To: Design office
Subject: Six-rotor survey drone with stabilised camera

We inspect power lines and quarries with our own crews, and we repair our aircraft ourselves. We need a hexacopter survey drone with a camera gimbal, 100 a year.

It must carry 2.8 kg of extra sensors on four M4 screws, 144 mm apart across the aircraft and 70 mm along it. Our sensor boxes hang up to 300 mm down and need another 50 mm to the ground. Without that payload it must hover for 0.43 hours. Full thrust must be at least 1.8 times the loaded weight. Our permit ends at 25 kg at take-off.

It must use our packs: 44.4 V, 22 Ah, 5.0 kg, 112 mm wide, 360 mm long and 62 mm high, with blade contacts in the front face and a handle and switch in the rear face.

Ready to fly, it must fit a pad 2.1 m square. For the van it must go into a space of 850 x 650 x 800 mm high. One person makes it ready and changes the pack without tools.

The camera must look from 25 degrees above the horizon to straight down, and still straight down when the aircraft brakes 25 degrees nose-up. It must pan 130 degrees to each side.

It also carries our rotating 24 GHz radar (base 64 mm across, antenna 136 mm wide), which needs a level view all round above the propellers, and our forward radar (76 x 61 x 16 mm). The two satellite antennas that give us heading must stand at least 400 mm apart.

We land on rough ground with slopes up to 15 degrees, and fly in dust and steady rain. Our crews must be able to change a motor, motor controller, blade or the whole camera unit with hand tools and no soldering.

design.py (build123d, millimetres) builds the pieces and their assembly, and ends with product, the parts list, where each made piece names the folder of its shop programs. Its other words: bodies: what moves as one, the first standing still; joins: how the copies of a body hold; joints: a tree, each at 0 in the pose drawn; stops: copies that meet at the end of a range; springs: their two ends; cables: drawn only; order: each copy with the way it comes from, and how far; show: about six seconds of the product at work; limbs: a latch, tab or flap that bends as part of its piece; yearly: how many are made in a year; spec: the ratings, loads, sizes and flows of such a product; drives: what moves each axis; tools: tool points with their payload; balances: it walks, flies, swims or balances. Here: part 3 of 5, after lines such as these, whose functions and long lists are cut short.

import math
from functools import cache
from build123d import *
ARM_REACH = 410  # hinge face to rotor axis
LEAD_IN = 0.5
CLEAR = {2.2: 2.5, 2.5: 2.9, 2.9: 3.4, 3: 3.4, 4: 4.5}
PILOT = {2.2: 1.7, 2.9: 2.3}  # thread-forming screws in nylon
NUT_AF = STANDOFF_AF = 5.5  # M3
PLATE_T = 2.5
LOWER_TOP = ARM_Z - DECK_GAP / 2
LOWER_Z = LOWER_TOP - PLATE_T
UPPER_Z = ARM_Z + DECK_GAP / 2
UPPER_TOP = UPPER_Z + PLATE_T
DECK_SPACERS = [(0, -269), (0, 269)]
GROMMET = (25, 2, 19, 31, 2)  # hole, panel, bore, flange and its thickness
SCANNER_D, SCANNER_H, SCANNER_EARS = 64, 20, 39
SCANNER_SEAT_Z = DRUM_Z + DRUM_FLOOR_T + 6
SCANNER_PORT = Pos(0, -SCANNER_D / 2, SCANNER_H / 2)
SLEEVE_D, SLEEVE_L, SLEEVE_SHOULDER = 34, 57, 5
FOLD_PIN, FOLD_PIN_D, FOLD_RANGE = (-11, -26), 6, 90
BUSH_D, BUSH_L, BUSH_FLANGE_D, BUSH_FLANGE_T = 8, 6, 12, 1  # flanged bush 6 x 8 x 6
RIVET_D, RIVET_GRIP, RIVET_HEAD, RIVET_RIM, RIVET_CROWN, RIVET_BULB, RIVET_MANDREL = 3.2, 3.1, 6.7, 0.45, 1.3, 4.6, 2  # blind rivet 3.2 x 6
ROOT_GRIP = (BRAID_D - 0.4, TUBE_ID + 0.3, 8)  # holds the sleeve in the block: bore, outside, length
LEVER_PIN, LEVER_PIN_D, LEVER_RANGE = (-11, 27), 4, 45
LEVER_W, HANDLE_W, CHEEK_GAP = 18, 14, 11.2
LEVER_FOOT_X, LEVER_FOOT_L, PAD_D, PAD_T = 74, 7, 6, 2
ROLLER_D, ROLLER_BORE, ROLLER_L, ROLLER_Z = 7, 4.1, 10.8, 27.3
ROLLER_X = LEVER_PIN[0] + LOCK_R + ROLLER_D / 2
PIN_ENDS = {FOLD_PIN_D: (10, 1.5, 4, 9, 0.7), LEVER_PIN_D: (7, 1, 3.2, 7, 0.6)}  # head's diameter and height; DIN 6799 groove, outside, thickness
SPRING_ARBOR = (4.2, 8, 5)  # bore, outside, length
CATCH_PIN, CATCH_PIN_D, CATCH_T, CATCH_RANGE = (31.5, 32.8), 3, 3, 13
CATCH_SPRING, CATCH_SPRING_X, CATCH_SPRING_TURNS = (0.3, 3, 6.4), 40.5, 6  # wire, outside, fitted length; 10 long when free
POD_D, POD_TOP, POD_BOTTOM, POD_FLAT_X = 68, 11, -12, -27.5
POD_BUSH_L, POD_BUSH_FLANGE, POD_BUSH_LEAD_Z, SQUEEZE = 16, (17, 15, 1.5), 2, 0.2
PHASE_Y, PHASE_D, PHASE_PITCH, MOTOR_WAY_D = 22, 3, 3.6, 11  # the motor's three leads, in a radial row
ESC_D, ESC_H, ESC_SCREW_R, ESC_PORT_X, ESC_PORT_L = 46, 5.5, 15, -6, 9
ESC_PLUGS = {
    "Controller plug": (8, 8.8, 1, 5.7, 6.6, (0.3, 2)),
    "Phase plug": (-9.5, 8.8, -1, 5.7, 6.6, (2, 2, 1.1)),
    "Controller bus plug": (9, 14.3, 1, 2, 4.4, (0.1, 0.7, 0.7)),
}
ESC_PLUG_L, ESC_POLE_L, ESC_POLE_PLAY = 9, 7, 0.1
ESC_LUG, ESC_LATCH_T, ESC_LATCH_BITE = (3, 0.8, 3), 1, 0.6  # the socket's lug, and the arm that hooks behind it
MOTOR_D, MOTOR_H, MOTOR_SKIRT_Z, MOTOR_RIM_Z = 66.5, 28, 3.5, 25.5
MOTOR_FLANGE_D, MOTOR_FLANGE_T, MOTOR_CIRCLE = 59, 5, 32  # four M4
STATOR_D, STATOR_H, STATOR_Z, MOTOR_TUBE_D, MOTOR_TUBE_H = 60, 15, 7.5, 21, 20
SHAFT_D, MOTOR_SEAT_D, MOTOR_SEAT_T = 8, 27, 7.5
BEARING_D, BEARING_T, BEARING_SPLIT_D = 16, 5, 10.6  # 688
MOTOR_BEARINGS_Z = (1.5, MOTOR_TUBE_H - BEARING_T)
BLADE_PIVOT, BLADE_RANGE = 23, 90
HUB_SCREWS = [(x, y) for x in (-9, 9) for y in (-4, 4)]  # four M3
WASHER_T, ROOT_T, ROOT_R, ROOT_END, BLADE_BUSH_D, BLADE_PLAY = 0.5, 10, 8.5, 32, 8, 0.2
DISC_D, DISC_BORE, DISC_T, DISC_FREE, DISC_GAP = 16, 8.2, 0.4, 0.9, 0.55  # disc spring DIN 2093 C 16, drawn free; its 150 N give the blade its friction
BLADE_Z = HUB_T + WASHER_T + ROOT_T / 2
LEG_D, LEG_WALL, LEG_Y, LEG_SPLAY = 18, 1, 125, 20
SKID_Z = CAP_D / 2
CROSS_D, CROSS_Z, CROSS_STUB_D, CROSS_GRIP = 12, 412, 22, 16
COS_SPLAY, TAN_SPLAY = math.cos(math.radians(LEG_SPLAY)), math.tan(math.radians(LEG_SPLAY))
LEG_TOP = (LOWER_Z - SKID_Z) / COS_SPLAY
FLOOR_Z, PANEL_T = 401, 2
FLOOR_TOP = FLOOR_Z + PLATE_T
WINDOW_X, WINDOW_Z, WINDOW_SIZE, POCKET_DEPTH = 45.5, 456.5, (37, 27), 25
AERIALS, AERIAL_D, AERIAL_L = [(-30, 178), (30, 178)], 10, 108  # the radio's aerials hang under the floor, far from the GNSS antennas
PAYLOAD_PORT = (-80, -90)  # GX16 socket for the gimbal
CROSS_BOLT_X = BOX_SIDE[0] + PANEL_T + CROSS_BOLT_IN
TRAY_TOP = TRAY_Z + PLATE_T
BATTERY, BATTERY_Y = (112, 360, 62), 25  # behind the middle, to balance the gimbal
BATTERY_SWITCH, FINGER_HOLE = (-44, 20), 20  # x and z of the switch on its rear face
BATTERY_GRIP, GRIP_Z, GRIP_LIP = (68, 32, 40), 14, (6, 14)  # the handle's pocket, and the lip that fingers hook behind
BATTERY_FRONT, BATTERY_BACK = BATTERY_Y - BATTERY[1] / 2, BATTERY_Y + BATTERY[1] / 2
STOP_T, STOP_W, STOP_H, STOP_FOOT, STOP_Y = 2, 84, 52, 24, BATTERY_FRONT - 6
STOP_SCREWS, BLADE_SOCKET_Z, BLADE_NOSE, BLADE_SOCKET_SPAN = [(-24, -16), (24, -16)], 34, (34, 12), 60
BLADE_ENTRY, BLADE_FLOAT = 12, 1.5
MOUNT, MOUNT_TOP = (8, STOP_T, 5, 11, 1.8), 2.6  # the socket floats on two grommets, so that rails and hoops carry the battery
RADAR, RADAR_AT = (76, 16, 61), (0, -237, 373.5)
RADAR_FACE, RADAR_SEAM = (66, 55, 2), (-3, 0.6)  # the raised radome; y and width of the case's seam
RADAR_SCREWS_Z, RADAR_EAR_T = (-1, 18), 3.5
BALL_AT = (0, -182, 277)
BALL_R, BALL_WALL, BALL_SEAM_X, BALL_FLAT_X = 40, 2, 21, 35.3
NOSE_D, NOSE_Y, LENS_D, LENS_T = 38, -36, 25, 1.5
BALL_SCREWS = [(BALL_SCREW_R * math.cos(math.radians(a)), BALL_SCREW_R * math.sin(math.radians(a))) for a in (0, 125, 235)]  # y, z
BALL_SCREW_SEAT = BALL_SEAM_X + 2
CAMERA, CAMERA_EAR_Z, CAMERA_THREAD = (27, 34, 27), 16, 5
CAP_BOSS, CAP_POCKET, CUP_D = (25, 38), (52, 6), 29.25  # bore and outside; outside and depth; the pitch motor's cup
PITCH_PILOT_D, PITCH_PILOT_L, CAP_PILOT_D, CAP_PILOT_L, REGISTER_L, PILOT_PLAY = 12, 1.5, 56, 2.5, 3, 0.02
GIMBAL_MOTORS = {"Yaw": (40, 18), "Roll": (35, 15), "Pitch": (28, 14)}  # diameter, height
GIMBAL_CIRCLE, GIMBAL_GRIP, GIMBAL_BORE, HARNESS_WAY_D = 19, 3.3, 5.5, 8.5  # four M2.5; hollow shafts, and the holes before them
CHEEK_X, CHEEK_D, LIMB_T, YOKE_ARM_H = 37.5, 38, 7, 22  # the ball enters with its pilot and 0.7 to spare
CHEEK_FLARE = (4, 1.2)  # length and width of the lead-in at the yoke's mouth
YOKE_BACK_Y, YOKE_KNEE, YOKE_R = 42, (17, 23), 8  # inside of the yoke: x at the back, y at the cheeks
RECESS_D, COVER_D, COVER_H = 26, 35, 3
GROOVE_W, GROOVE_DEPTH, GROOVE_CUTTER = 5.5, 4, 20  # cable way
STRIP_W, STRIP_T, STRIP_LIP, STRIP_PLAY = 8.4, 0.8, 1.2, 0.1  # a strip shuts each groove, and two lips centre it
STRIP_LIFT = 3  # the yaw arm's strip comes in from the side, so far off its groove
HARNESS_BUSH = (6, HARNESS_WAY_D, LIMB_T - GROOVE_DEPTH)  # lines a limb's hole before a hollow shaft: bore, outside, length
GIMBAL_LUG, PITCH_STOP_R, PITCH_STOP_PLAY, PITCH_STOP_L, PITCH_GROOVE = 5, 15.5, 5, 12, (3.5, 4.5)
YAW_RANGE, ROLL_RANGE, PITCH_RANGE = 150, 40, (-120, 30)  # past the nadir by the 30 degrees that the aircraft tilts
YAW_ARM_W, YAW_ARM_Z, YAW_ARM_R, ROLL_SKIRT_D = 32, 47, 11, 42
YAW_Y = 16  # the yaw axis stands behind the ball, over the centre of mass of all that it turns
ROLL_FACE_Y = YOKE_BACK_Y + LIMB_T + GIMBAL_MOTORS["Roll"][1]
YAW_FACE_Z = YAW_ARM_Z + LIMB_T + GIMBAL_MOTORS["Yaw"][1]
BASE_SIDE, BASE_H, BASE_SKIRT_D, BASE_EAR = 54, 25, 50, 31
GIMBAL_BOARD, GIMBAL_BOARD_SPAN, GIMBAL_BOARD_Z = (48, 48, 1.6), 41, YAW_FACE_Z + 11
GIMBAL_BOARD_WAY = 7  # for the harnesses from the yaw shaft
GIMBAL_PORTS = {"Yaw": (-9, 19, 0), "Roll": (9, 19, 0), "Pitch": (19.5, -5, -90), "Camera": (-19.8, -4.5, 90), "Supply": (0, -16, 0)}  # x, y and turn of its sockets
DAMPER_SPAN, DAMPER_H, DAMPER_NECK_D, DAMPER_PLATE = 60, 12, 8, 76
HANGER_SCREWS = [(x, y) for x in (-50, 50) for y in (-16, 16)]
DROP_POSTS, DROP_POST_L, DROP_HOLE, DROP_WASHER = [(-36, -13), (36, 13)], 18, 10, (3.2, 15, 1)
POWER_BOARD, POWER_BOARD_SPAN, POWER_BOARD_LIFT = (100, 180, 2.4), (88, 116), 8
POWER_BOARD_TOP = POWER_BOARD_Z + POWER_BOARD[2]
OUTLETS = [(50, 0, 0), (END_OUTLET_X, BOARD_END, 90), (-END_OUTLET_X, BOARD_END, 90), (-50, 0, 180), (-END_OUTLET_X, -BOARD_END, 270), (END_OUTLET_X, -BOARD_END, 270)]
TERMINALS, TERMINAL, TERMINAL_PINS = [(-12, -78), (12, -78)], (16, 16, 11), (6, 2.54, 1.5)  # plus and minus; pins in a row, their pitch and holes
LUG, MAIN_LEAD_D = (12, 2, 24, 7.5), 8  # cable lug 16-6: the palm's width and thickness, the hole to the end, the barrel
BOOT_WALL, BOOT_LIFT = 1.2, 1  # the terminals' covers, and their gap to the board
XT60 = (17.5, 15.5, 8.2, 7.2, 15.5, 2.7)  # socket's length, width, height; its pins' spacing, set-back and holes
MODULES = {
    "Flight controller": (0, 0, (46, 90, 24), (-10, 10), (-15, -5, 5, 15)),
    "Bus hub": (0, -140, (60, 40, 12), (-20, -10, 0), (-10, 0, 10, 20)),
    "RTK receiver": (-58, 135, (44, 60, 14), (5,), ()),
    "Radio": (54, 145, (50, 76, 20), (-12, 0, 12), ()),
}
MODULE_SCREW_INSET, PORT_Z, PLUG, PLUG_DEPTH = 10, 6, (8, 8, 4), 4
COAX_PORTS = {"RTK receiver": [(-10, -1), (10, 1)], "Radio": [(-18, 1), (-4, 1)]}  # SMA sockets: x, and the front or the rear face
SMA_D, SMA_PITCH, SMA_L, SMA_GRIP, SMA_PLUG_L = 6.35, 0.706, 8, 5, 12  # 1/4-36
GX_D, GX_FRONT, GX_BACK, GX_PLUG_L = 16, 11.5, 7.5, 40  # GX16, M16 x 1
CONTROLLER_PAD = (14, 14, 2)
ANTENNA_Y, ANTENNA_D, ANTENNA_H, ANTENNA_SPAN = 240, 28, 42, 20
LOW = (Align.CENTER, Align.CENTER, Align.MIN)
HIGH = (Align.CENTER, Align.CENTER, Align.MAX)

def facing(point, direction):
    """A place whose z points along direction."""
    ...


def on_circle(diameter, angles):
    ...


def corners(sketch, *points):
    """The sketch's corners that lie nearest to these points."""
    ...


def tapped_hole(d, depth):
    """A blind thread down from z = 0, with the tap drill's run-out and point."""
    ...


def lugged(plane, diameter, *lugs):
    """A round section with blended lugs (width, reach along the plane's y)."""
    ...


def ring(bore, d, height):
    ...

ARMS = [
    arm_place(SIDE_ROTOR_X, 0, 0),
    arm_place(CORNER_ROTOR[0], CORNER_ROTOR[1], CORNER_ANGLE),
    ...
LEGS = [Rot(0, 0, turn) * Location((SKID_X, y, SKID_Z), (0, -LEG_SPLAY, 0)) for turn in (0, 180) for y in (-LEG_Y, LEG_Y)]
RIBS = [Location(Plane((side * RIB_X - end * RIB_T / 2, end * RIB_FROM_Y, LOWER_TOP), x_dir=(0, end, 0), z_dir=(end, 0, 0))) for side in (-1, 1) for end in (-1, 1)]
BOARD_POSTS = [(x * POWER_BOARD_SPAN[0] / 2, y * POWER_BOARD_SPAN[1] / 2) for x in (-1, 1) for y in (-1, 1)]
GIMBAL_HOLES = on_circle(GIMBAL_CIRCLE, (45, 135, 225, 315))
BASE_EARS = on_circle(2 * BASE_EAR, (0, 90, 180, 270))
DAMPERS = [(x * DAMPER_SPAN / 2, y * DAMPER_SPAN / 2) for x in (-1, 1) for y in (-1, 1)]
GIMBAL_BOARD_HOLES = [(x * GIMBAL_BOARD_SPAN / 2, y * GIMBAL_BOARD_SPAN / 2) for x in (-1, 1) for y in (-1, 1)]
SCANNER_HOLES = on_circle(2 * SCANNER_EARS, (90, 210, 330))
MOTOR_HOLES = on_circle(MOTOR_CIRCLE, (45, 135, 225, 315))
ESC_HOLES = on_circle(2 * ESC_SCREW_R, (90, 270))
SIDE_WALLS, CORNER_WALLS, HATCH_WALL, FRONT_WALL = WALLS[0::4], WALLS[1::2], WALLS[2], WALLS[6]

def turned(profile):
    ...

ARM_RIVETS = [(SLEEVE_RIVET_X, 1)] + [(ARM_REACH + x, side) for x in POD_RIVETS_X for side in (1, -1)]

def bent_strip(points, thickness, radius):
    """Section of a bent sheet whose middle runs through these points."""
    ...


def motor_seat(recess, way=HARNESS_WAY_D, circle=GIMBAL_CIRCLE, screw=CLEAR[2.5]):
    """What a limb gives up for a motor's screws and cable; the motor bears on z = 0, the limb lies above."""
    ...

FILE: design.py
def ball_cap():
    """A side of the ball along z, with a pilot on its face and three sunk screws."""
    with BuildPart() as cap:
        Sphere(BALL_R)
        with Locations((0, 0, BALL_SEAM_X)):
            Cylinder(2 * BALL_R, BALL_FLAT_X - BALL_SEAM_X, align=LOW, mode=Mode.INTERSECT)
        with Locations((0, 0, BALL_SEAM_X - CAP_PILOT_L)):
            add(ring(CAP_POCKET[0], CAP_PILOT_D - PILOT_PLAY, CAP_PILOT_L))
        with Locations(*[(y, z, BALL_SCREW_SEAT) for y, z in BALL_SCREWS]):
            Cylinder(2.3, BALL_R, align=LOW, mode=Mode.SUBTRACT)
            Hole(CLEAR[2.2] / 2)
    return cap.part


PITCH_BELL_X = CHEEK_X - GIMBAL_MOTORS["Pitch"][1]
CAMERA_EARS = [(0, -CAMERA_EAR_Z), (0, CAMERA_EAR_Z)]


@cache
def make_drive_cap():
    seat = CAMERA[0] / 2
    with BuildPart() as cap:
        add(ball_cap())
        with Locations((0, 0, BALL_SEAM_X)):
            add(ring(CAP_BOSS[1], *CAP_POCKET), mode=Mode.SUBTRACT)
        with Locations((0, 0, seat)):  # the camera's boss
            Cylinder(CAP_BOSS[1] / 2, BALL_SEAM_X - seat, align=LOW)
            Cylinder(CAP_BOSS[0] / 2, PITCH_BELL_X - GIMBAL_GRIP - seat, align=LOW, mode=Mode.SUBTRACT)
        with Locations(*[facing((y, z, seat), (0, 0, -1)) for y, z in CAMERA_EARS]):
            add(tapped_hole(2.5, CAMERA_THREAD), mode=Mode.SUBTRACT)
        with Locations((0, 0, PITCH_BELL_X)):  # the pitch motor's cup
            Cylinder(CUP_D / 2, BALL_R, align=LOW, mode=Mode.SUBTRACT)
        Hole(PITCH_PILOT_D / 2)
        with Locations(*GIMBAL_HOLES):
            Hole(CLEAR[2.5] / 2)
    return cap.part


IDLER_FLANGE, IDLER_CIRCLE = (22, 2.5), 17  # diameter and thickness; four M2.5
IDLER_HOLES = on_circle(IDLER_CIRCLE, (45, 135, 225, 315))
IDLER_BEARING_X, IDLER_SHOULDER_D = BALL_FLAT_X - 1.5, 14  # the bearing's outer face, on a shoulder
IDLER_SEAT_D = BEARING_D + 0.02  # room for retaining compound
PITCH_STOP = facing((0.5 - CHEEK_X - LIMB_T, PITCH_STOP_R, 0), (-1, 0, 0))


def pitch_groove():
    """The way of the stop screw in the idler cap."""
    with BuildSketch(Plane.XY.offset(BALL_FLAT_X)) as groove:
        SlotArc(CenterArc((0, 0), PITCH_STOP_R, -PITCH_RANGE[1] - PITCH_STOP_PLAY, PITCH_RANGE[1] - PITCH_RANGE[0] + 2 * PITCH_STOP_PLAY, mode=Mode.PRIVATE), PITCH_GROOVE[0])
    return groove.sketch


@cache
def make_idler_cap():
    with BuildPart() as cap:
        add(ball_cap())
        with Locations(facing((0, 0, BALL_SEAM_X), (0, 0, -1))):
            CounterSinkHole(IDLER_SEAT_D / 2, IDLER_SEAT_D / 2 + LEAD_IN, IDLER_BEARING_X - BALL_SEAM_X, 90)
        Hole(IDLER_SHOULDER_D / 2)
        extrude(pitch_groove(), amount=-PITCH_GROOVE[1], mode=Mode.SUBTRACT)
    return cap.part


def idler_profile():
    """Flange, pilot and journal, from the floor of the cheek's recess inward. The journal slides in its bearing, so that the motor alone locates the ball."""
    r, t = IDLER_FLANGE[0] / 2, IDLER_FLANGE[1]
    pilot, journal = (PITCH_PILOT_D - PILOT_PLAY) / 2, (SHAFT_D - PILOT_PLAY) / 2
    step, end = GIMBAL_GRIP + 1.5, CHEEK_X + GIMBAL_GRIP - IDLER_BEARING_X + BEARING_T + 1
    return [(0, -t), (r, -t), (r, 0), (pilot, 0), (pilot, step - LEAD_IN), (pilot - LEAD_IN, step), (journal, step), (journal, end - LEAD_IN), (journal - LEAD_IN, end), (0, end)]


@cache
def make_idler_stub():
    with BuildPart() as stub:
        add(turned(idler_profile()))
        with Locations(*IDLER_HOLES):
            Hole(CLEAR[2.5] / 2)
    return stub.part


def yoke_room(depth):
    """Plan of the room between the yoke's arms, wider by this depth."""
    knee_x, knee_y = YOKE_KNEE
    inside = [(CHEEK_X, -CHEEK_D), (CHEEK_X, knee_y), (knee_x, YOKE_BACK_Y)]
    with BuildSketch() as room:
        Polygon(*inside, *[(-x, y) for x, y in reversed(inside)], align=None)
        fillet(room.vertices().filter_by_position(Axis.Y, 0, YOKE_BACK_Y), YOKE_R)
        if depth:
            offset(amount=depth)
    return room.sketch


def yoke_plan(depth):
    """A band of this depth on the inside of the yoke, with a flared mouth."""
    length, flare = CHEEK_FLARE
    with BuildSketch() as band:
        add(yoke_room(depth))
        add(yoke_room(0), mode=Mode.SUBTRACT)
        with Locations((0, -length - CHEEK_D / 2)):
            Trapezoid(2 * CHEEK_X + 4 * flare, 2 * length, math.degrees(math.atan2(length, flare)), align=(Align.CENTER, Align.MIN), mode=Mode.SUBTRACT)
        split(bisect_by=Plane.XZ.offset(CHEEK_D / 2 + 1), keep=Keep.BOTTOM)
    return band.sketch


def yoke_side():
    """A round cheek and its arm."""
    return lugged(Plane((0, 0, 0), x_dir=(0, 0, -1), z_dir=(1, 0, 0)), CHEEK_D, (YOKE_ARM_H, YOKE_BACK_Y + 2 * LIMB_T))


def yoke_back():
    """The roll motor's seat between both arms."""
    return lugged(Plane((0, 0, 0), x_dir=(0, 0, 1), z_dir=(0, 1, 0)), 2 * YOKE_KNEE[0], (YOKE_ARM_H, CHEEK_D), (YOKE_ARM_H, -CHEEK_D))


def yoke_groove():
    """What the keyseat cutter sweeps, from the pitch axis to the roll axis."""
    back = GROOVE_CUTTER / 2 - GROOVE_DEPTH
    with BuildSketch() as groove:
        add(yoke_plan(GROOVE_DEPTH))
        Rectangle(2 * BALL_R, 2 * BALL_R, align=Align.MIN, mode=Mode.INTERSECT)
        with Locations((CHEEK_X - back, 0), (0, YOKE_BACK_Y - back)):
            Circle(GROOVE_CUTTER / 2)
    return groove.sketch


@cache
def make_gimbal_yoke():
    with BuildPart() as yoke:
        extrude(yoke_side(), amount=CHEEK_X + LIMB_T, both=True)
        with BuildPart():
            extrude(yoke_back(), amount=YOKE_BACK_Y + LIMB_T)
            split(bisect_by=Plane.XZ.offset(-YOKE_KNEE[1]), keep=Keep.BOTTOM)
        extrude(yoke_plan(LIMB_T), amount=CHEEK_D, both=True, mode=Mode.INTERSECT)
        with Locations(facing((CHEEK_X, 0, 0), (1, 0, 0))):
            add(motor_seat(True, PITCH_PILOT_D), mode=Mode.SUBTRACT)
        with Locations(facing((-CHEEK_X, 0, 0), (-1, 0, 0))):  # tapped for the idler stub
            add(motor_seat(True, PITCH_PILOT_D, IDLER_CIRCLE, 2.5), mode=Mode.SUBTRACT)
        with Locations(facing((0, YOKE_BACK_Y + LIMB_T, 0), (0, -1, 0))):
            add(motor_seat(False), mode=Mode.SUBTRACT)
        with Locations(PITCH_STOP):  # M3
            Cylinder(1.5, 2 * LIMB_T, mode=Mode.SUBTRACT)
        extrude(yoke_groove(), amount=GROOVE_W / 2, both=True, mode=Mode.SUBTRACT)
    return yoke.part


def strip_section():
    """Across a groove's strip, whose face lies on y = 0: the plate, and a lip at each flank."""
    with BuildSketch() as section:
        Rectangle(STRIP_W, STRIP_T, align=(Align.CENTER, Align.MAX))
        with GridLocations(GROOVE_W - STRIP_T - 2 * STRIP_PLAY, 0, 2, 1):
            Rectangle(STRIP_T, STRIP_LIP, align=(Align.CENTER, Align.MIN))
    return section.sketch


@cache
def make_yoke_strip():
    """From the rim of the pitch motor to beyond the roll axis."""
    start, knee_x, knee_y = (CHEEK_X, GIMBAL_MOTORS["Pitch"][0] / 2 + 0.5), *YOKE_KNEE
    with BuildPart() as strip:
        with BuildLine() as path:
            FilletPolyline(start, (CHEEK_X, knee_y), (knee_x, YOKE_BACK_Y), (-HARNESS_WAY_D / 2, YOKE_BACK_Y), radius=YOKE_R)
        with BuildSketch(Plane(start, x_dir=(0, 0, 1), z_dir=(0, 1, 0))):
            add(strip_section())
        sweep(path=path.line)
    return strip.part


YAW_ARM_TOP, YAW_LUG = YAW_ARM_Z + LIMB_T, (GIMBAL_LUG, GIMBAL_LUG - 1, GIMBAL_LUG + 1)
YAW_LUG_Y = YAW_Y + BASE_SKIRT_D / 2 + 0.7


def yaw_band(depth, beyond=0):
    """A band of this depth on the inside of the yaw arm, from one motor's axis to the other's, or beyond them."""
    y, z = ROLL_FACE_Y + depth / 2, YAW_ARM_Z + depth / 2
    return Plane.YZ * bent_strip([(y, -beyond), (y, z), (YAW_Y - beyond, z)], depth, YAW_ARM_R)


def roll_pad():
    return lugged(Plane((0, ROLL_FACE_Y, 0), x_dir=(-1, 0, 0), z_dir=(0, 1, 0)), ROLL_SKIRT_D, (YAW_ARM_W, YAW_ARM_Z - YAW_ARM_R))


def yaw_pad():
    return lugged(Plane((0, YAW_Y, YAW_ARM_Z)), GIMBAL_MOTORS["Yaw"][0], (YAW_ARM_W, ROLL_FACE_Y - YAW_ARM_R - YAW_Y))


@cache
def make_yaw_arm():
    back = GROOVE_CUTTER / 2 - GROOVE_DEPTH
    with BuildPart() as arm:
        extrude(yaw_band(LIMB_T), amount=YAW_ARM_W / 2, both=True)
        extrude(roll_pad(), amount=LIMB_T)
        extrude(yaw_pad(), amount=LIMB_T)
        with Locations((0, YAW_LUG_Y, YAW_ARM_TOP)):  # the yaw's stop
            Box(*YAW_LUG, align=(Align.CENTER, Align.MIN, Align.MIN))
        with Locations(facing((0, ROLL_FACE_Y, 0), (0, 1, 0))):
            add(motor_seat(True), mode=Mode.SUBTRACT)
        with Locations(facing((0, YAW_Y, YAW_ARM_TOP), (0, 0, -1))):
            add(motor_seat(False), mode=Mode.SUBTRACT)
        extrude(yaw_band(GROOVE_DEPTH), amount=GROOVE_W / 2, both=True, mode=Mode.SUBTRACT)  # the cable's groove, and the cutter's run-outs
        with Locations(facing((0, ROLL_FACE_Y - back, 0), (1, 0, 0)), facing((0, YAW_Y, YAW_ARM_Z - back), (1, 0, 0))):
            Cylinder(GROOVE_CUTTER / 2, GROOVE_W, mode=Mode.SUBTRACT)
    return arm.part


@cache
def make_yaw_strip():
    """From above the roll skirt to beyond the yaw axis."""
    start = (0, ROLL_FACE_Y, ROLL_SKIRT_D / 2 + STRIP_LIFT)
    with BuildPart() as strip:
        with BuildLine() as path:
            FilletPolyline(start, (0, ROLL_FACE_Y, YAW_ARM_Z), (0, YAW_Y - HARNESS_WAY_D / 2, YAW_ARM_Z), radius=YAW_ARM_R)
        with BuildSketch(Plane(start)):
            add(strip_section())
        sweep(path=path.line)
    return strip.part


@cache
def make_roll_skirt():
    """Keeps rain out of the roll motor, whose base centres it, and carries the roll's stop."""
    d, height = GIMBAL_MOTORS["Roll"]
    with BuildPart() as skirt:
        add(ring(d + 1.4, ROLL_SKIRT_D, height - 2))
        add(ring(d - 1.6, ROLL_SKIRT_D, 1.5))
        with Locations((0, d / 2 + 0.8, height - 3)):
            Box(GIMBAL_LUG, 2.5, LIMB_T + 1, align=(Align.CENTER, Align.MIN, Align.MIN))
    return skirt.part


@cache
def make_gimbal_cover():
    with BuildPart() as cover:
        Cylinder(COVER_D / 2, COVER_H, align=LOW)
        fillet(cover.edges().filter_by(GeomType.CIRCLE).sort_by(Axis.Z)[-1], COVER_H - 0.5)
        Cylinder(RECESS_D / 2 - 0.3, 1.8, align=HIGH)
        with Locations((0, 0, COVER_H - 1.5)):
            Cylinder(RECESS_D / 2 - 1.6, LIMB_T, align=HIGH, mode=Mode.SUBTRACT)
    return cover.part


@cache
def make_gimbal_base():
    yaw_d, yaw_h = GIMBAL_MOTORS["Yaw"]
    seat = GIMBAL_BOARD_Z - YAW_FACE_Z
    with BuildPart() as base:
        with BuildSketch():
            RectangleRounded(BASE_SIDE, BASE_SIDE, 6)
        extrude(amount=BASE_H)
        Cylinder(BASE_SKIRT_D / 2, yaw_h - 2, align=HIGH)
        with Locations((0, -BASE_SKIRT_D / 2 - 2, 2 - yaw_h)):  # the yaw's stop
            Box(GIMBAL_LUG, GIMBAL_LUG, GIMBAL_LUG, align=LOW)
        Cylinder(BASE_SKIRT_D / 2 - 2.5, yaw_h, align=HIGH, mode=Mode.SUBTRACT)
        with BuildSketch(Plane.XY.offset(BASE_H)):
            for x, y in BASE_EARS:
                SlotCenterPoint((0.9 * x, 0.9 * y), (x, y), 7)
        extrude(amount=-9)
        with BuildSketch(Plane.XY.offset(GIMBAL_GRIP)):
            RectangleRounded(BASE_SIDE - 2 * BALL_WALL, BASE_SIDE - 2 * BALL_WALL, 4)
        extrude(amount=BASE_H, mode=Mode.SUBTRACT)
        with Locations(*GIMBAL_BOARD_HOLES):
            Cylinder(2.6, seat, align=LOW)
        with Locations(*[(x, y, seat) for x, y in GIMBAL_BOARD_HOLES], *[(x, y, BASE_H) for x, y in BASE_EARS]):
            Cylinder(PILOT[2.2] / 2, 8, align=HIGH, mode=Mode.SUBTRACT)
        Hole(HARNESS_WAY_D / 2)
        with Locations(*GIMBAL_HOLES):
            Hole(CLEAR[2.5] / 2)
    return base.part


def damper_plate(width, holes, hole_d, post_d):
    with BuildPart() as plate:
        with BuildSketch():
            RectangleRounded(width, DAMPER_PLATE, 8)
        extrude(amount=PLATE_T)
        with Locations(*DAMPERS):
            Hole(DAMPER_NECK_D / 2)
        with Locations(*holes):
            Hole(hole_d / 2)
        with Locations(*DROP_POSTS):
            Hole(post_d / 2)
        with Locations(GIMBAL_PORTS["Supply"][:2]):
            Hole(8)
    return plate.part


@cache
def make_damper_plate():
    return damper_plate(2 * DROP_POSTS[-1][0] + DROP_HOLE + 8, BASE_EARS, CLEAR[2.2], DROP_HOLE)


@cache
def make_hanger_plate():
    return damper_plate(2 * HANGER_SCREWS[-1][0] + 12, HANGER_SCREWS, CLEAR[3], CLEAR[3])


# ======== Circuit boards


def bare_board(size, holes, hole_d, way=0):
    with BuildPart() as board:
        with BuildSketch():
            RectangleRounded(size[0], size[1], 3)
        extrude(amount=size[2])
        with Locations(*holes):
            Hole(hole_d / 2)
        if way:
            Hole(way / 2)
    return board.part


def socket_pins(port, size):
    """The right and the left pin of a power socket."""
    x, y, heading = port
    return [tuple((Location((x, y), heading) * Pos(-size[4], side * size[3] / 2)).position)[:2] for side in (-1, 1)]


def terminal_pins():
    count, pitch, _ = TERMINAL_PINS
    return GridLocations(pitch, pitch, count, count)


@cache
def make_power_board():
    with BuildPart() as board:
        add(bare_board(POWER_BOARD, BOARD_POSTS, 3.2))
        with Locations(*[pin for port in OUTLETS for pin in socket_pins(port, XT60)]):
            Hole(XT60[5] / 2)
        with Locations(*TERMINALS), terminal_pins():
            Hole(TERMINAL_PINS[2] / 2)
    return board.part


@cache
def make_gimbal_board():
    return bare_board(GIMBAL_BOARD, GIMBAL_BOARD_HOLES, 2.7, GIMBAL_BOARD_WAY)


# ======== Bought pieces

# diameter and height of the head, key across flats
HEADS = {("ISO7380", 2.5): (4.7, 1.4, 1.5), ("ISO7380", 3): (5.7, 1.65, 2), ("ISO7380", 4): (7.6, 2.2, 2.5), ("ISO7380", 6): (10.5, 3.3, 4), ("ISO4762", 3): (5.5, 3, 2.5), ("TAPPING", 2.2): (4.2, 1.8, 0), ("TAPPING", 2.9): (5.5, 2.4, 0)}


@cache
def make_screw(standard, d, length):
    head_d, head_h, key = HEADS[standard, d]
    with BuildPart() as screw:
        with BuildSketch(Plane.XZ) as section:
            if standard == "ISO7380":
                with BuildLine():
                    Polyline((0.2 * head_d + 0.3, head_h), (0, head_h), (0, 0), (head_d / 2, 0), (head_d / 2, 0.15 * head_h))
                    RadiusArc((head_d / 2, 0.15 * head_h), (0.2 * head_d + 0.3, head_h), -0.5 * head_d)
                make_face()
            else:
                Rectangle(head_d / 2, head_h, align=Align.MIN)
                fillet(corners(section, (head_d / 2, head_h)), 0.3 if key else 0.45 * head_h)
            tip_r, tip_l = (0.38 * d, 0.12 * d) if key else (0.1 * d, 0.8 * d)
            Polygon((0, 0), (0, -length), (tip_r, -length), (d / 2, tip_l - length), (d / 2, 0), align=None)
        revolve(axis=Axis.Z)
        with BuildSketch(Plane.XY.offset(head_h)):
            if key:
                RegularPolygon(key / 2, 6, major_radius=False)
            else:
                Rectangle(0.55 * head_d, 0.5)
                Rectangle(0.5, 0.55 * head_d)
        extrude(amount=-0.55 * head_h, mode=Mode.SUBTRACT)
    return screw.part


@cache
def make_lock_nut():
    """ISO 10511 M3."""
    with BuildPart() as nut:
        with BuildSketch():
            RegularPolygon(NUT_AF / 2, 6, major_radius=False)
        extrude(amount=2.4)
        Cone(2.7, 2.2, 4, align=LOW)
        Hole(1.5)
    return nut.part


@cache
def make_standoff(length):
    with BuildPart() as standoff:
        Cylinder(0.59 * STANDOFF_AF, length, align=LOW)
        chamfer(standoff.edges().filter_by(GeomType.CIRCLE), 0.08 * STANDOFF_AF)
        with BuildSketch():
            RegularPolygon(STANDOFF_AF / 2, 6, major_radius=False, rotation=30)
        extrude(amount=length, mode=Mode.INTERSECT)
        Hole(1.5)
    return standoff.part


@cache
def make_clip(pin_d):
    """DIN 6799."""
    _, _, groove_d, d, thickness = PIN_ENDS[pin_d]
    with BuildPart() as clip:
        with BuildSketch():
            Circle(d / 2)
            Circle(groove_d / 2, mode=Mode.SUBTRACT)
            Rectangle(d, 0.82 * groove_d, align=(Align.MIN, Align.CENTER), mode=Mode.SUBTRACT)
        extrude(amount=thickness)
    return clip.part


@cache
def make_hinge_bush():
    r, bore, end = BUSH_D / 2, FOLD_PIN_D / 2 + 0.01, BUSH_FLANGE_T - BUSH_L
    return turned([(bore, end), (r - 0.3, end), (r, end + 0.5), (r, 0), (BUSH_FLANGE_D / 2, 0), (BUSH_FLANGE_D / 2, BUSH_FLANGE_T), (bore + 0.3, BUSH_FLANGE_T), (bore, BUSH_FLANGE_T - 0.3)])


@cache
def make_rivet():
    """Blind rivet, as set."""
    bore, back = RIVET_MANDREL / 2, -RIVET_GRIP
    with BuildPart() as body:
        with BuildSketch(Plane.XZ):
            with BuildLine():
                Polyline((RIVET_HEAD / 2, RIVET_RIM), (RIVET_HEAD / 2, 0), (RIVET_D / 2, 0), (RIVET_D / 2, back))
                Spline((RIVET_D / 2, back), (RIVET_BULB / 2, back - 0.4 * RIVET_D), (0.54 * RIVET_D, back - RIVET_D), tangents=((1, 0), (-0.2, -1)))
                Polyline((0.54 * RIVET_D, back - RIVET_D), (bore, back - RIVET_D), (bore, RIVET_CROWN))
                ThreePointArc((bore, RIVET_CROWN), (0.32 * RIVET_HEAD, RIVET_RIM + 0.72 * (RIVET_CROWN - RIVET_RIM)), (RIVET_HEAD / 2, RIVET_RIM))
            make_face()
        revolve(axis=Axis.Z)
    return body.part


@cache
def make_rivet_mandrel():
    top, tail = 0.3 * RIVET_CROWN, -RIVET_GRIP - RIVET_D
    with BuildPart() as mandrel:
        with Locations((0, 0, tail)):
            Cylinder(RIVET_MANDREL / 2, top - tail, align=LOW)
            Cylinder(0.46 * RIVET_D, 0.4 * RIVET_D, align=HIGH)
        fillet(mandrel.edges().group_by(Axis.Z)[0], 0.25 * RIVET_D)
    return mandrel.part


@cache
def make_lever_pad():
    with BuildPart() as pad:
        Cone(PAD_D / 2 - 0.5, PAD_D / 2, PAD_T, align=HIGH)
    return pad.part


@cache
def make_blade_washer():
    return ring(BLADE_BUSH_D + 0.4, DISC_D, WASHER_T)


@cache
def make_drop_washer():
    return ring(*DROP_WASHER)


@cache
def make_blade_spring():
    inner, outer = DISC_BORE / 2, DISC_D / 2
    with BuildPart() as disc:
        with BuildSketch(Plane.XZ):
            Polygon((outer, 0), (outer, DISC_T), (inner, DISC_FREE), (inner, DISC_FREE - DISC_T), align=None)
        revolve(axis=Axis.Z)
    return disc.part


@cache
def make_spring_arbor():
    return ring(*SPRING_ARBOR)


@cache
def make_harness_bush():
    return ring(*HARNESS_BUSH)


@cache
def make_inner_ring():
    return ring(SHAFT_D, BEARING_SPLIT_D, BEARING_T)


@cache
def make_outer_ring():
    return ring(BEARING_SPLIT_D + 0.2, BEARING_D, BEARING_T)


@cache
def make_grommet(size=GROMMET):
    hole, panel, bore, d, flange = size
    with BuildPart() as grommet:
        with Locations((0, 0, flange / 2), (0, 0, -panel - flange / 2)):
            Cylinder(d / 2, flange)
        fillet(grommet.edges().filter_by(GeomType.CIRCLE), 0.4 * flange)
        Cylinder(hole / 2, panel, align=HIGH)
        Hole(bore / 2)
        fillet(grommet.edges().filter_by(GeomType.CIRCLE).filter_by(lambda edge: abs(edge.radius - bore / 2) < 0.01), 0.2 * flange)
    return grommet.part


@cache
def make_mount_sleeve():
    """The screw clamps it, and not the rubber."""
    _, panel, bore, _, flange = MOUNT
    return turned([(1.6, -panel - flange), (bore / 2, -panel - flange), (bore / 2, flange), (4.5, flange), (4.5, MOUNT_TOP), (1.6, MOUNT_TOP)])


@cache
def make_thumb_screw():
    """M4 x 10, with a collar."""
    with BuildPart() as screw:
        add(turned([(0, -10), (1.6, -10), (2, -9.6), (2, 0), (4, 0), (4, 6), (8, 6), (8, 9.1), (7.6, 9.5), (0, 9.5)]))
        with Locations((0, 0, 8)), PolarLocations(8, 24):
            Box(0.6, 0.6, 4, rotation=(0, 0, 45), mode=Mode.SUBTRACT)
    return screw.part


@cache
def make_motor_base():
    with BuildPart() as base:
        Cylinder(MOTOR_FLANGE_D / 2, MOTOR_FLANGE_T, align=LOW)
        Cylinder(MOTOR_TUBE_D / 2, MOTOR_TUBE_H, align=LOW)
        Hole(BEARING_D / 2 - 1)
        Cylinder(BEARING_D / 2, MOTOR_BEARINGS_Z[0] + BEARING_T, align=LOW, mode=Mode.SUBTRACT)
        with Locations((0, 0, MOTOR_BEARINGS_Z[1])):
            Cylinder(BEARING_D / 2, BEARING_T, align=LOW, mode=Mode.SUBTRACT)
        with Locations(*MOTOR_HOLES):
            Hole(2)
        with PolarLocations(PHASE_Y, 3, 180, 270):  # ways for air
            Hole(MOTOR_WAY_D / 2)
        with BuildSketch():  # the phase leads' way, narrower than their seal
            with Locations((0, PHASE_Y)):
                SlotCenterToCenter(2 * PHASE_PITCH, PHASE_PITCH, rotation=90)
        extrude(amount=MOTOR_FLANGE_T, mode=Mode.SUBTRACT)
    return base.part


def wound_stator(d, height, bore, teeth):
    """Laminated teeth, with the coils standing out at both ends."""
    with BuildPart() as stator:
        Cylinder(d / 2, height, align=LOW)
        with Locations((0, 0, -0.12 * height)):
            add(ring(0.62 * d, 0.94 * d, 1.24 * height))
        with Locations((0, 0, 0.75 * height)):
            Cylinder(0.31 * d, height, align=LOW, mode=Mode.SUBTRACT)
        with PolarLocations(0.45 * d, teeth):
            Box(0.22 * d, 0.022 * d, 4 * height, mode=Mode.SUBTRACT)
        Hole(bore / 2)
    return stator.part


@cache
def make_motor_stator():
    return wound_stator(STATOR_D, STATOR_H, MOTOR_TUBE_D, 24)


@cache
def make_motor_bell():
    r, inner, seat_z, shaft = MOTOR_D / 2, STATOR_D / 2 + 0.3, MOTOR_H - MOTOR_SEAT_T, SHAFT_D / 2
    with BuildPart() as bell:
        add(turned([(0, 0.3), (shaft, 0.3), (shaft, MOTOR_TUBE_H), (shaft + 1, MOTOR_TUBE_H), (shaft + 1, seat_z), (MOTOR_SEAT_D / 2, seat_z), (MOTOR_SEAT_D / 2, MOTOR_RIM_Z - 0.5), (inner, MOTOR_RIM_Z - 0.5), (inner, MOTOR_SKIRT_Z), (r, MOTOR_SKIRT_Z),
                    (r, MOTOR_RIM_Z), (r - 0.4, MOTOR_RIM_Z + 0.4), (r, MOTOR_RIM_Z + 0.8), (r - 1.5, MOTOR_H - 0.4), (r - 5, MOTOR_H - 0.4), (r - 7, MOTOR_H - 1.2), (MOTOR_SEAT_D / 2 + 1, MOTOR_H - 1.2), (MOTOR_SEAT_D / 2, MOTOR_H),
                    (shaft - 0.02, MOTOR_H), (shaft - 0.02, MOTOR_H + 3.5), (shaft - 0.5, MOTOR_H + 4), (0, MOTOR_H + 4)]))
        with BuildSketch(Plane.XY.offset(MOTOR_RIM_Z - 1)):  # air windows between six spokes
            with PolarLocations(0, 6, 12):
                SlotArc(CenterArc((0, 0), 21, 10, 16, mode=Mode.PRIVATE), 9)
        extrude(amount=MOTOR_SEAT_T, mode=Mode.SUBTRACT)
        with Locations(*HUB_SCREWS):
            Hole(1.5)
        with Locations((0, 0, MOTOR_BEARINGS_Z[0])):  # the clip under the lower bearing
            Cylinder(shaft + 1, 0.8, align=HIGH)
    return bell.part


def esc_port(name):
    """The mouth of a socket on the controller; its plug leaves along x, with the latch toward y."""
    y, z, side = ESC_PLUGS[name][:3]
    return Location((ESC_PORT_X, y, z), (90 - 90 * side, 0, 0))


def esc_poles(name):
    """The y of a plug's poles, and its width."""
    _, _, _, pitch, _, radii = ESC_PLUGS[name]
    return [pitch * (k - (len(radii) - 1) / 2) for k in range(len(radii))], pitch * len(radii) + 1


def esc_key(name, play=0):
    """Section of a plug's poles, or with play of their holes."""
    _, _, _, pitch, height, radii = ESC_PLUGS[name]
    with BuildSketch(Plane.YZ) as key:
        for y, r in zip(esc_poles(name)[0], radii):
            with Locations((y, 0)):
                RectangleRounded(0.75 * pitch + 2 * play, height - 2.2 + 2 * play, r + play)
    return key.sketch


@cache
def make_speed_controller():
    """Potted in its heat spreader, with three sockets."""
    lug_l, lug_h, lug_w = ESC_LUG
    with BuildPart() as controller:
        Cylinder(ESC_D / 2, ESC_H, align=LOW)
        for name, (_, _, _, _, height, _) in ESC_PLUGS.items():
            port, side = esc_port(name), esc_poles(name)[1] / 2
            with Locations(port):
                Box(ESC_PORT_L, 2 * side, height, align=(Align.MAX, Align.CENTER, Align.CENTER))
            with BuildSketch(port):
                Polygon((-lug_l, side), (0, side), (1 - lug_l, side + lug_h), (-lug_l, side + lug_h), align=None)
            extrude(amount=lug_w / 2, both=True)
            extrude(port * esc_key(name, ESC_POLE_PLAY), amount=-ESC_POLE_L - 0.5, mode=Mode.SUBTRACT)
        with Locations(*ESC_HOLES):
            Cylinder(1.5, 5, align=LOW, mode=Mode.SUBTRACT)
    return controller.part


@cache
def make_controller_plug(name):
    """Its socket's mouth is at x = 0; a thumb on the latch's tail lifts the hook."""
    lug_l, lug_h, lug_w = ESC_LUG
    side, height = esc_poles(name)[1] / 2, ESC_PLUGS[name][4] - 2 * ESC_POLE_PLAY
    hook, under = -lug_l - ESC_POLE_PLAY, side + lug_h + 0.2
    tip, back = side + lug_h - ESC_LATCH_BITE, under + ESC_LATCH_T
    with BuildPart() as plug:
        extrude(esc_key(name), amount=-ESC_POLE_L)
        Box(ESC_PLUG_L, 2 * side, height, align=(Align.MIN, Align.CENTER, Align.CENTER))
        with BuildSketch():
            Polygon((hook - 2, back), (hook - 2, under), (hook - 0.5, tip), (hook, tip), (hook, under), (ESC_PLUG_L - 1, under), (ESC_PLUG_L - 1, back), align=None)
            with Locations((ESC_PLUG_L / 3, side)):
                Rectangle(ESC_LATCH_T, back - side, align=Align.MIN)
        extrude(amount=lug_w / 2, both=True)
    return plug.part


@cache
def make_root_grip():
    return ring(*ROOT_GRIP)


@cache
def make_set_screw(d, length):
    """ISO 4026."""
    with BuildPart() as screw:
        Cylinder(d / 2, length, align=HIGH)
        chamfer(screw.edges().sort_by(Axis.Z)[0], 0.1 * d)
        with BuildSketch():
            RegularPolygon(d / 4, 6, major_radius=False)
        extrude(amount=-0.6 * d, mode=Mode.SUBTRACT)
    return screw.part


@cache
def make_catch_pin():
    """ISO 2338."""
    with BuildPart() as pin:
        Cylinder(CATCH_PIN_D / 2, HANDLE_W, align=LOW)
        chamfer(pin.edges().filter_by(GeomType.CIRCLE), 0.3)
    return pin.part


@cache
def make_catch_spring():
    wire, d, length = CATCH_SPRING
    coil = Helix((length - wire) / CATCH_SPRING_TURNS, length - wire, (d - wire) / 2, (0, 0, wire / 2))
    with BuildPart() as spring:
        with BuildSketch(Plane(coil @ 0, z_dir=coil % 0)):
            Circle(wire / 2)
        sweep(path=coil, is_frenet=True)
    return spring.part


def motor_pilot():
    r, bore = (PITCH_PILOT_D - PILOT_PLAY) / 2, GIMBAL_BORE / 2
    return turned([(bore, 0), (r, 0), (r, PITCH_PILOT_L - LEAD_IN), (r - LEAD_IN, PITCH_PILOT_L), (bore, PITCH_PILOT_L)])


@cache
def make_gimbal_motor_base(axis):
    """With its two bearings and the encoder's chip."""
    d, height = GIMBAL_MOTORS[axis]
    with BuildPart() as base:
        Cylinder(d / 2 - 1, 3, align=LOW)
        Cylinder(6, height - 3.5, align=LOW)
        if axis == "Pitch":
            add(motor_pilot(), rotation=(180, 0, 0))
        Hole(4.03)
        with Locations(*GIMBAL_HOLES):
            Hole(1.25)
    return base.part


@cache
def make_gimbal_motor_stator(axis):
    d, height = GIMBAL_MOTORS[axis]
    return wound_stator(d - 5.6, height - 9.5, 12, 12)


@cache
def make_gimbal_motor_bell(axis):
    d, height = GIMBAL_MOTORS[axis]
    r, bore = d / 2, GIMBAL_BORE / 2
    with BuildPart() as bell:
        add(turned([(bore, 0.5), (4, 0.5), (4, height - 3), (r - 2.5, height - 3), (r - 2.5, 3.5), (r, 3.5), (r, height - 0.6), (r - 0.6, height), (bore, height)]))
        if axis == "Pitch":
            with Locations((0, 0, height)):
                add(motor_pilot())
        with Locations(*GIMBAL_HOLES):
            Hole(1.25)
    return bell.part


@cache
def make_camera():
    """Sensor block with its inertial board, lens barrel and two ears."""
    width, length, height = CAMERA
    with BuildPart() as camera:
        with Locations((0, 1, 0)):
            Box(width, length, height)
        with Locations(facing((0, -26, 0), (0, -1, 0))):
            Cylinder(10, 12, align=HIGH)
            chamfer(camera.edges().sort_by(Axis.Y)[0], 1)
            Cone(8.5, 5, 2, rotation=(180, 0, 0), align=LOW, mode=Mode.SUBTRACT)
        with BuildSketch(Plane.YZ.offset(width / 2)):
            SlotCenterToCenter(2 * CAMERA_EAR_Z, 6, rotation=90)
            with Locations(*CAMERA_EARS):
                Circle(CLEAR[2.5] / 2, mode=Mode.SUBTRACT)
        extrude(amount=-2)
    return camera.part


@cache
def make_window():
    with BuildPart() as window:
        Cylinder(LENS_D / 2, LENS_T, align=LOW)
    return window.part

@cache
def make_damper():
    neck, lip, top = DAMPER_NECK_D / 2, DAMPER_NECK_D / 2 + 1.5, DAMPER_H
    with BuildPart() as damper:
        add(turned([(2.5, -PLATE_T - 2), (neck, -PLATE_T - 2), (lip, -PLATE_T), (neck, -PLATE_T), (neck, 0), (lip, 0), (lip, top), (neck, top), (neck, top + PLATE_T), (lip, top + PLATE_T), (neck, top + PLATE_T + 2), (2.5, top + PLATE_T + 2)]))
        with BuildPart():
            with Locations((0, 0, top / 2)):
                Sphere(7.5)
                Box(20, 20, top - 1, mode=Mode.INTERSECT)
        with Locations((0, 0, top / 2)):
            Sphere(5, mode=Mode.SUBTRACT)
        Hole(2.5)
    return damper.part


@cache
def make_front_radar():
    with BuildPart() as radar:
        Box(*RADAR)
        fillet(radar.edges().filter_by(Axis.Y), 3)
        with BuildSketch(Plane.XZ.offset(RADAR[1] / 2)):  # the step round the radome
            Rectangle(2 * RADAR[0], 2 * RADAR[2])
            RectangleRounded(*RADAR_FACE[:2], 2, mode=Mode.SUBTRACT)
        extrude(amount=-RADAR_FACE[2], mode=Mode.SUBTRACT)
        chamfer(radar.faces().sort_by(Axis.Y)[0].edges(), LEAD_IN)
        with BuildSketch(Plane.XZ.offset(-RADAR_SEAM[0])):
            Rectangle(2 * RADAR[0], 2 * RADAR[2])
            RectangleRounded(RADAR[0] - 2 * RADAR_SEAM[1], RADAR[2] - 2 * RADAR_SEAM[1], 3 - RADAR_SEAM[1], mode=Mode.SUBTRACT)
        extrude(amount=RADAR_SEAM[1], mode=Mode.SUBTRACT)
        with Locations(*[facing((side * RADAR[0] / 2, 0, z), (side, 0, 0)) for side in (-1, 1) for z in RADAR_SCREWS_Z]):
            Cylinder(1.5, 6, align=HIGH, mode=Mode.SUBTRACT)
    return radar.part


@cache
def make_scanner_base():
    """Motor, bearing and slip ring."""
    with BuildPart() as base:
        Cylinder(SCANNER_D / 2, SCANNER_H, align=LOW)
        with BuildSketch():
            for x, y in SCANNER_HOLES:
                SlotCenterPoint((0.8 * x, 0.8 * y), (x, y), 9)
        extrude(amount=2)
        with Locations(*SCANNER_HOLES):
            Hole(CLEAR[2.9] / 2)
        with Locations((0, 0, 4)):
            Cylinder(10.03, SCANNER_H, align=LOW, mode=Mode.SUBTRACT)
        with Locations(SCANNER_PORT):
            add(make_signal_plug(), mode=Mode.SUBTRACT)
    return base.part


@cache
def make_scanner_head():
    """Turntable and antenna."""
    with BuildPart() as head:
        add(turned([(0, 4.05), (10, 4.05), (10, SCANNER_H + 0.5), (SCANNER_D / 2, SCANNER_H + 0.5), (SCANNER_D / 2, SCANNER_H + 4), (0, SCANNER_H + 4)]))
        with BuildSketch(Plane.XZ):
            with Locations((0, SCANNER_H + 3)):
                RectangleRounded(136, 30, 4, align=(Align.CENTER, Align.MIN))
        extrude(amount=8, both=True)
    return head.part


@cache
def make_battery():
    """Twelve cells with their fuse, protection and thermistor in a case; both poles are blades in the front recess, handle and switch lie behind."""
    width, length, height = BATTERY
    boss = BATTERY_FRONT - STOP_Y
    with BuildPart() as battery:
        Box(width, length, height, align=LOW)
        fillet(battery.edges().filter_by(Axis.Y), 4)
        chamfer(battery.faces().sort_by(Axis.Y)[0].edges(), 2)
        with Locations((0, -length / 2 - boss, BLADE_SOCKET_Z)):
            Box(46, boss, 24, align=(Align.CENTER, Align.MIN, Align.CENTER))
            Box(BLADE_NOSE[0] + 0.4, 2 * BLADE_ENTRY + 2, BLADE_NOSE[1] + 0.4, mode=Mode.SUBTRACT)
        with Locations((0, length / 2, GRIP_Z)):
            Box(*BATTERY_GRIP, align=(Align.CENTER, Align.MAX, Align.MIN), mode=Mode.SUBTRACT)
        with Locations((0, length / 2, GRIP_Z + BATTERY_GRIP[2])):
            Box(BATTERY_GRIP[0], *GRIP_LIP, align=(Align.CENTER, Align.MAX, Align.MAX))
        with Locations(facing((BATTERY_SWITCH[0], length / 2, BATTERY_SWITCH[1]), (0, 1, 0))):
            Cylinder(6, 1.5, align=LOW)
    return battery.part


@cache
def make_battery_socket():
    with BuildPart() as socket:
        with Locations((0, -3.5, 0)):
            Box(BLADE_SOCKET_SPAN + 10, 7, 14)
        with Locations((0, -7, 2)):
            Box(40, 14, 24)
        with BuildSketch(Plane.XZ):
            RectangleRounded(*BLADE_NOSE, 2)
        extrude(amount=-MOUNT[4] - STOP_T - BLADE_ENTRY)
        chamfer(socket.faces().sort_by(Axis.Y)[-1].edges(), 1.5)
        with Locations(*[facing((x * BLADE_SOCKET_SPAN / 2, 0, 0), (0, 1, 0)) for x in (-1, 1)]):
            Cylinder(1.5, 7, align=HIGH, mode=Mode.SUBTRACT)
    return socket.part


def keyed(size, inset):
    """Section of an XT connector, with its two bevelled corners."""
    width, height = size[1:3]
    with BuildSketch(Plane.YZ) as section:
        with Locations((0, height / 2)):
            Rectangle(width - 2 * inset, height - 2 * inset)
        chamfer(section.vertices().group_by(Axis.X)[0], height / 4)
    return section.sketch


@cache
def make_power_socket(size):
    """Lies on the board with its mouth at x = 0."""
    with BuildPart() as socket:
        extrude(keyed(size, 0), amount=-size[0])
        extrude(keyed(size, 1), amount=-8, mode=Mode.SUBTRACT)
    return socket.part


@cache
def make_power_plug(size):
    with BuildPart() as plug:
        extrude(keyed(size, 0), amount=size[0] - 5)
        extrude(keyed(size, 1), amount=-7.5)
    return plug.part


@cache
def make_main_terminal():
    with BuildPart() as terminal:
        Box(*TERMINAL, align=LOW)
        with Locations((0, 0, 1)):
            Cylinder(3, TERMINAL[2], align=LOW, mode=Mode.SUBTRACT)
        with terminal_pins():
            Cylinder(TERMINAL_PINS[2] / 2 + 0.02, 3.5, align=HIGH)
    return terminal.part


@cache
def make_main_lug():
    """The barrel points along x."""
    width, thickness, end, barrel = LUG
    with BuildPart() as lug:
        with BuildSketch():
            Circle(width / 2)
            Rectangle(width / 2, width, align=(Align.MIN, Align.CENTER))
            Circle(3.2, mode=Mode.SUBTRACT)
        extrude(amount=thickness)
        for x, section, r in ((width / 2, (width, thickness), 0.4), (end - 11, (barrel, barrel), barrel / 2 - 0.02)):
            with BuildSketch(Plane.YZ.offset(x)):
                RectangleRounded(*section, r, align=(Align.CENTER, Align.MIN))
        loft()
        with Locations(facing((end, 0, barrel / 2), (1, 0, 0))):
            Cylinder(barrel / 2, 11, align=HIGH)
            Cylinder(barrel / 2 - 1, 10, align=HIGH, mode=Mode.SUBTRACT)
    return lug.part


@cache
def make_terminal_boot():
    """Grips the terminal and hoods the lug, in the lug's frame."""
    width, _, end, barrel = LUG
    with BuildPart() as boot:
        for wall, mode in ((BOOT_WALL, Mode.ADD), (0, Mode.SUBTRACT)):
            with BuildSketch(Plane.XY.offset(barrel + 0.5 + wall)):
                Rectangle(TERMINAL[0] - SQUEEZE + 2 * wall, TERMINAL[1] - SQUEEZE + 2 * wall)
                Rectangle(end + 4, width + 2 * wall, align=(Align.MIN, Align.CENTER))
            extrude(amount=BOOT_LIFT - TERMINAL[2] - barrel - 0.5 - wall, mode=mode)
        fillet(boot.faces().sort_by(Axis.Z)[-1].edges().filter_by_position(Axis.X, -end, end), BOOT_WALL)
    return boot.part


@cache
def make_panel_nut(d, across_flats):
    with BuildPart() as nut:
        with BuildSketch():
            RegularPolygon(across_flats / 2, 6, major_radius=False)
            Circle(d / 2, mode=Mode.SUBTRACT)
        extrude(amount=2)
    return nut.part


@cache
def make_coax_plug():
    """z = 0 is the tip of its socket."""
    return turned([(0, 0), (SMA_D / 2, 0), (SMA_D / 2, -SMA_GRIP), (4.4, -SMA_GRIP), (4.4, 3), (2.2, 3), (2.2, SMA_PLUG_L), (0, SMA_PLUG_L)])


@cache
def make_aerial_socket():
    """Its thread points along z through the floor, its crimp along x."""
    with BuildPart() as socket:
        Cylinder(SMA_D / 2, SMA_PLUG_L, align=LOW)
        Box(9, 9, 9, align=HIGH)
        with Locations(facing((0, 0, -5), (1, 0, 0))):
            Cylinder(2.2, SMA_PLUG_L + 3, align=LOW)
    return socket.part


@cache
def make_aerial():
    r, end = AERIAL_D / 2, AERIAL_L - SMA_GRIP
    return turned([(0, 0), (SMA_D / 2, 0), (SMA_D / 2, -SMA_GRIP), (r, -SMA_GRIP), (r, 20), (r - 1.2, end - 1), (r - 2.2, end), (0, end)])


@cache
def make_payload_socket():
    """z = 0 is the back of its panel."""
    r = GX_D / 2
    return turned([(0, -GX_BACK), (r, -GX_BACK), (r, -2.5), (9.5, -2.5), (9.5, 0), (r, 0), (r, GX_FRONT), (6.6, GX_FRONT), (6.6, 1), (0, 1)])


@cache
def make_payload_plug():
    """Sleeve, screwed ring, body and cable clamp, in the socket's frame."""
    r = GX_D / 2
    return turned([(0, 1.2), (6.45, 1.2), (6.45, GX_FRONT), (r, GX_FRONT), (r, 5), (9.5, 5), (9.5, 15), (8.5, 15), (8.5, 29), (5.5, 32), (5.5, GX_PLUG_L), (0, GX_PLUG_L)])


def signal_plug_section():
    with BuildSketch(Plane.XZ) as section:
        Rectangle(PLUG[0], PLUG[2])
        Rectangle(3, PLUG[2] / 2 + 1, align=(Align.CENTER, Align.MIN))  # the latch keys it
    return section.sketch


@cache
def make_signal_plug():
    """Its socket's mouth is at y = 0, the lead leaves toward -y."""
    with BuildPart() as plug:
        extrude(signal_plug_section(), amount=PLUG_DEPTH, both=True)
    return plug.part


def module_ports(name):
    _, _, (_, length, _), front, rear = MODULES[name]
    return [Location((x, -length / 2, PORT_Z)) for x in front] + [Location((x, length / 2, PORT_Z), (0, 0, 180)) for x in rear]


def coax_ports(name):
    """The tips of a module's SMA sockets."""
    return [facing((x, end * (MODULES[name][2][1] / 2 + SMA_L), PORT_Z), (0, end, 0)) for x, end in COAX_PORTS[name]]


@cache
def make_module(name):
    width, length, height = MODULES[name][2]
    with BuildPart() as module:
        with BuildSketch():
            RectangleRounded(width, length, 3)
        extrude(amount=height)
        chamfer(module.faces().sort_by(Axis.Z)[-1].edges(), 1.2)
        with Locations(*module_ports(name)):
            add(make_signal_plug(), mode=Mode.SUBTRACT)
        if name != "Flight controller":
            with GridLocations(0, length - 2 * MODULE_SCREW_INSET, 1, 2):
                Cylinder(1.5, 5, align=LOW, mode=Mode.SUBTRACT)
        if name in COAX_PORTS:
            with Locations(*coax_ports(name)):
                Cylinder(SMA_D / 2, SMA_L, align=HIGH)
        if name == "Radio":  # its fan
            with Locations((0, 0, height)):
                add(ring(14, 40, 6).moved(Pos(0, 0, -6)), mode=Mode.SUBTRACT)
                with PolarLocations(13.5, 7):
                    Box(13.2, 1, 6, rotation=(0, 0, 12), align=HIGH)
    return module.part


@cache
def make_controller_pad():
    with BuildPart() as pad:
        Box(*CONTROLLER_PAD, align=LOW)
    return pad.part


ANTENNA_PORT = facing((-ANTENNA_D / 2 - SMA_L, 0, PORT_Z), (-1, 0, 0))


@cache
def make_antenna():
    with BuildPart() as antenna:
        Cylinder(ANTENNA_D / 2, ANTENNA_H, align=LOW)
        fillet(antenna.edges().filter_by(GeomType.CIRCLE).sort_by(Axis.Z)[-1], 5)
        with Locations(ANTENNA_PORT):
            Cylinder(SMA_D / 2, SMA_L + 1, align=HIGH)
        with GridLocations(ANTENNA_SPAN, 0, 2, 1):
            Cylinder(1.5, 5, align=LOW, mode=Mode.SUBTRACT)
    return antenna.part


@cache
def make_button_body():
    with BuildPart() as body:
        add(turned([(0, -18), (5, -18), (5, -12), (6, -12), (6, 0), (7, 0), (7, 0.7), (6.2, 1.5), (4.6, 1.5), (4.6, -2.5), (0, -2.5)]))
        with Locations((-2.5, 0, -18), (2.5, 0, -18)):
            Box(0.5, 2.2, 5, align=HIGH)
    return body.part


@cache
def make_button():
    return turned([(0, -1), (4.5, -1), (4.5, 1.5), (4.2, 1.8), (0, 1.8)])


@cache
def make_button_nut():
    with BuildPart() as nut:
        with BuildSketch(Plane.XY.offset(-PANEL_T)):
            RegularPolygon(7, 6, major_radius=False)
            Circle(6, mode=Mode.SUBTRACT)
        extrude(amount=-3)
    return nut.part


# ======== Where each copy stands

UP, DOWN, X, Y = Vector(0, 0, 1), Vector(0, 0, -1), Vector(1, 0, 0), Vector(0, 1, 0)


def within(frames, *spots):
    return [frame * spot for frame in frames for spot in spots]


def level(spots, z, direction=UP):
    return [facing((x, y, z), direction) for x, y in spots]


def across(x, y, z):
    """On a pin that crosses an arm, looking away from its middle plane."""
    return facing((x, y, z), Y * y)


PODS = within(ARMS, Pos(ARM_REACH, 0, 0))
MOTORS = within(PODS, Pos(0, 0, POD_TOP))
BELLS = within(MOTORS, Rot(0, 0, 90))
HUBS = within(BELLS, Pos(0, 0, MOTOR_H))
PIVOTS = [(-BLADE_PIVOT, 0), (BLADE_PIVOT, 0)]
BLADES = within(HUBS, *[Rot(0, 0, turn) * Pos(BLADE_PIVOT, 0, BLADE_Z) for turn in (0, 180)])
LEVER_PINS = [LEVER_PIN, (ROLLER_X, ROLLER_Z)]
RIVETS = within(ARMS, *[across(x, side * SLEEVE_D / 2, 0) for x, side in ARM_RIVETS])
ESC_PORTS = {name: Pos(0, 0, POD_BOTTOM) * esc_port(name) for name in ESC_PLUGS}
SOCKETS = within(LEGS, Pos(0, 0, LEG_TOP))
LEG_CLAMPS = within(LEGS, Pos(0, 0, (CROSS_Z - SKID_Z) / COS_SPLAY))
CROSS_BOLTS = [(x * CROSS_BOLT_X, y * LEG_Y) for x in (-1, 1) for y in (-1, 1)]
BALL = Pos(*BALL_AT)
YAW_AXIS = BALL * Pos(0, YAW_Y, 0)
CAP_SIDES = [BALL * Location(Plane((0, 0, 0), x_dir=Y, z_dir=X * side)) for side in (1, -1)]
# The stators' mounting faces
GIMBAL_SEATS = {"Yaw": YAW_AXIS * facing((0, 0, YAW_FACE_Z), DOWN), "Roll": BALL * facing((0, ROLL_FACE_Y, 0), -Y), "Pitch": BALL * facing((CHEEK_X, 0, 0), -X)}
IDLER_SEAT = BALL * facing((-CHEEK_X - GIMBAL_GRIP, 0, 0), X)
POCKET = FRONT_WALL * Pos(WINDOW_X, WINDOW_Z - FLOOR_TOP, 0)
BUTTON = POCKET * Pos(0, 0, -POCKET_DEPTH)
SCANNER = Pos(0, 0, SCANNER_SEAT_Z)
MOUNTS = [facing((x * BLADE_SOCKET_SPAN / 2, STOP_Y, TRAY_TOP + BLADE_SOCKET_Z), Y) for x in (-1, 1)]
POWER_PORTS = [Location((x, y, POWER_BOARD_TOP), (0, 0, turn)) for x, y, turn in OUTLETS]
LUGS = [Location((x, y, POWER_BOARD_TOP + TERMINAL[2]), (0, 0, -90)) for x, y in TERMINALS]
AERIAL_SOCKETS = [Location(Plane((x, y, FLOOR_TOP), x_dir=X * x, z_dir=DOWN)) for x, y in AERIALS]
PAYLOAD_SOCKET = facing((*PAYLOAD_PORT, FLOOR_TOP), DOWN)
ANTENNAS = [Pos(0, y * ANTENNA_Y, UPPER_TOP) for y in (-1, 1)]
MODULE_AT = {name: Pos(x, y, UPPER_TOP + (CONTROLLER_PAD[2] if name == "Flight controller" else 0)) for name, (x, y, _, _, _) in MODULES.items()}
PORTS = {name: within([MODULE_AT[name]], *module_ports(name)) for name in MODULES}


def pinches(fittings, spots, y):
    """On the leg clamps' split lugs; y counts toward the nearer end of the skid."""
    return [fitting * Location(Plane((x, end * y, z), x_dir=UP, z_dir=Y * end * y)) for fitting, end in zip(fittings, (-1, 1, -1, 1)) for x, z in spots]


def bell_screws(axis):
    return within([GIMBAL_SEATS[axis]], *level(GIMBAL_HOLES, GIMBAL_MOTORS[axis][1] + (GIMBAL_GRIP if axis == "Pitch" else LIMB_T)))


def stator_screws(seat):
    return within([seat], *level(GIMBAL_HOLES, -GIMBAL_GRIP, DOWN))


AT = {
    "Lower deck": [Pos(0, 0, LOWER_Z)],
    "Upper deck": [Pos(0, 0, UPPER_Z)],
    "Deck spacer": level(DECK_SPACERS, LOWER_TOP),
    "Deck rib": RIBS,
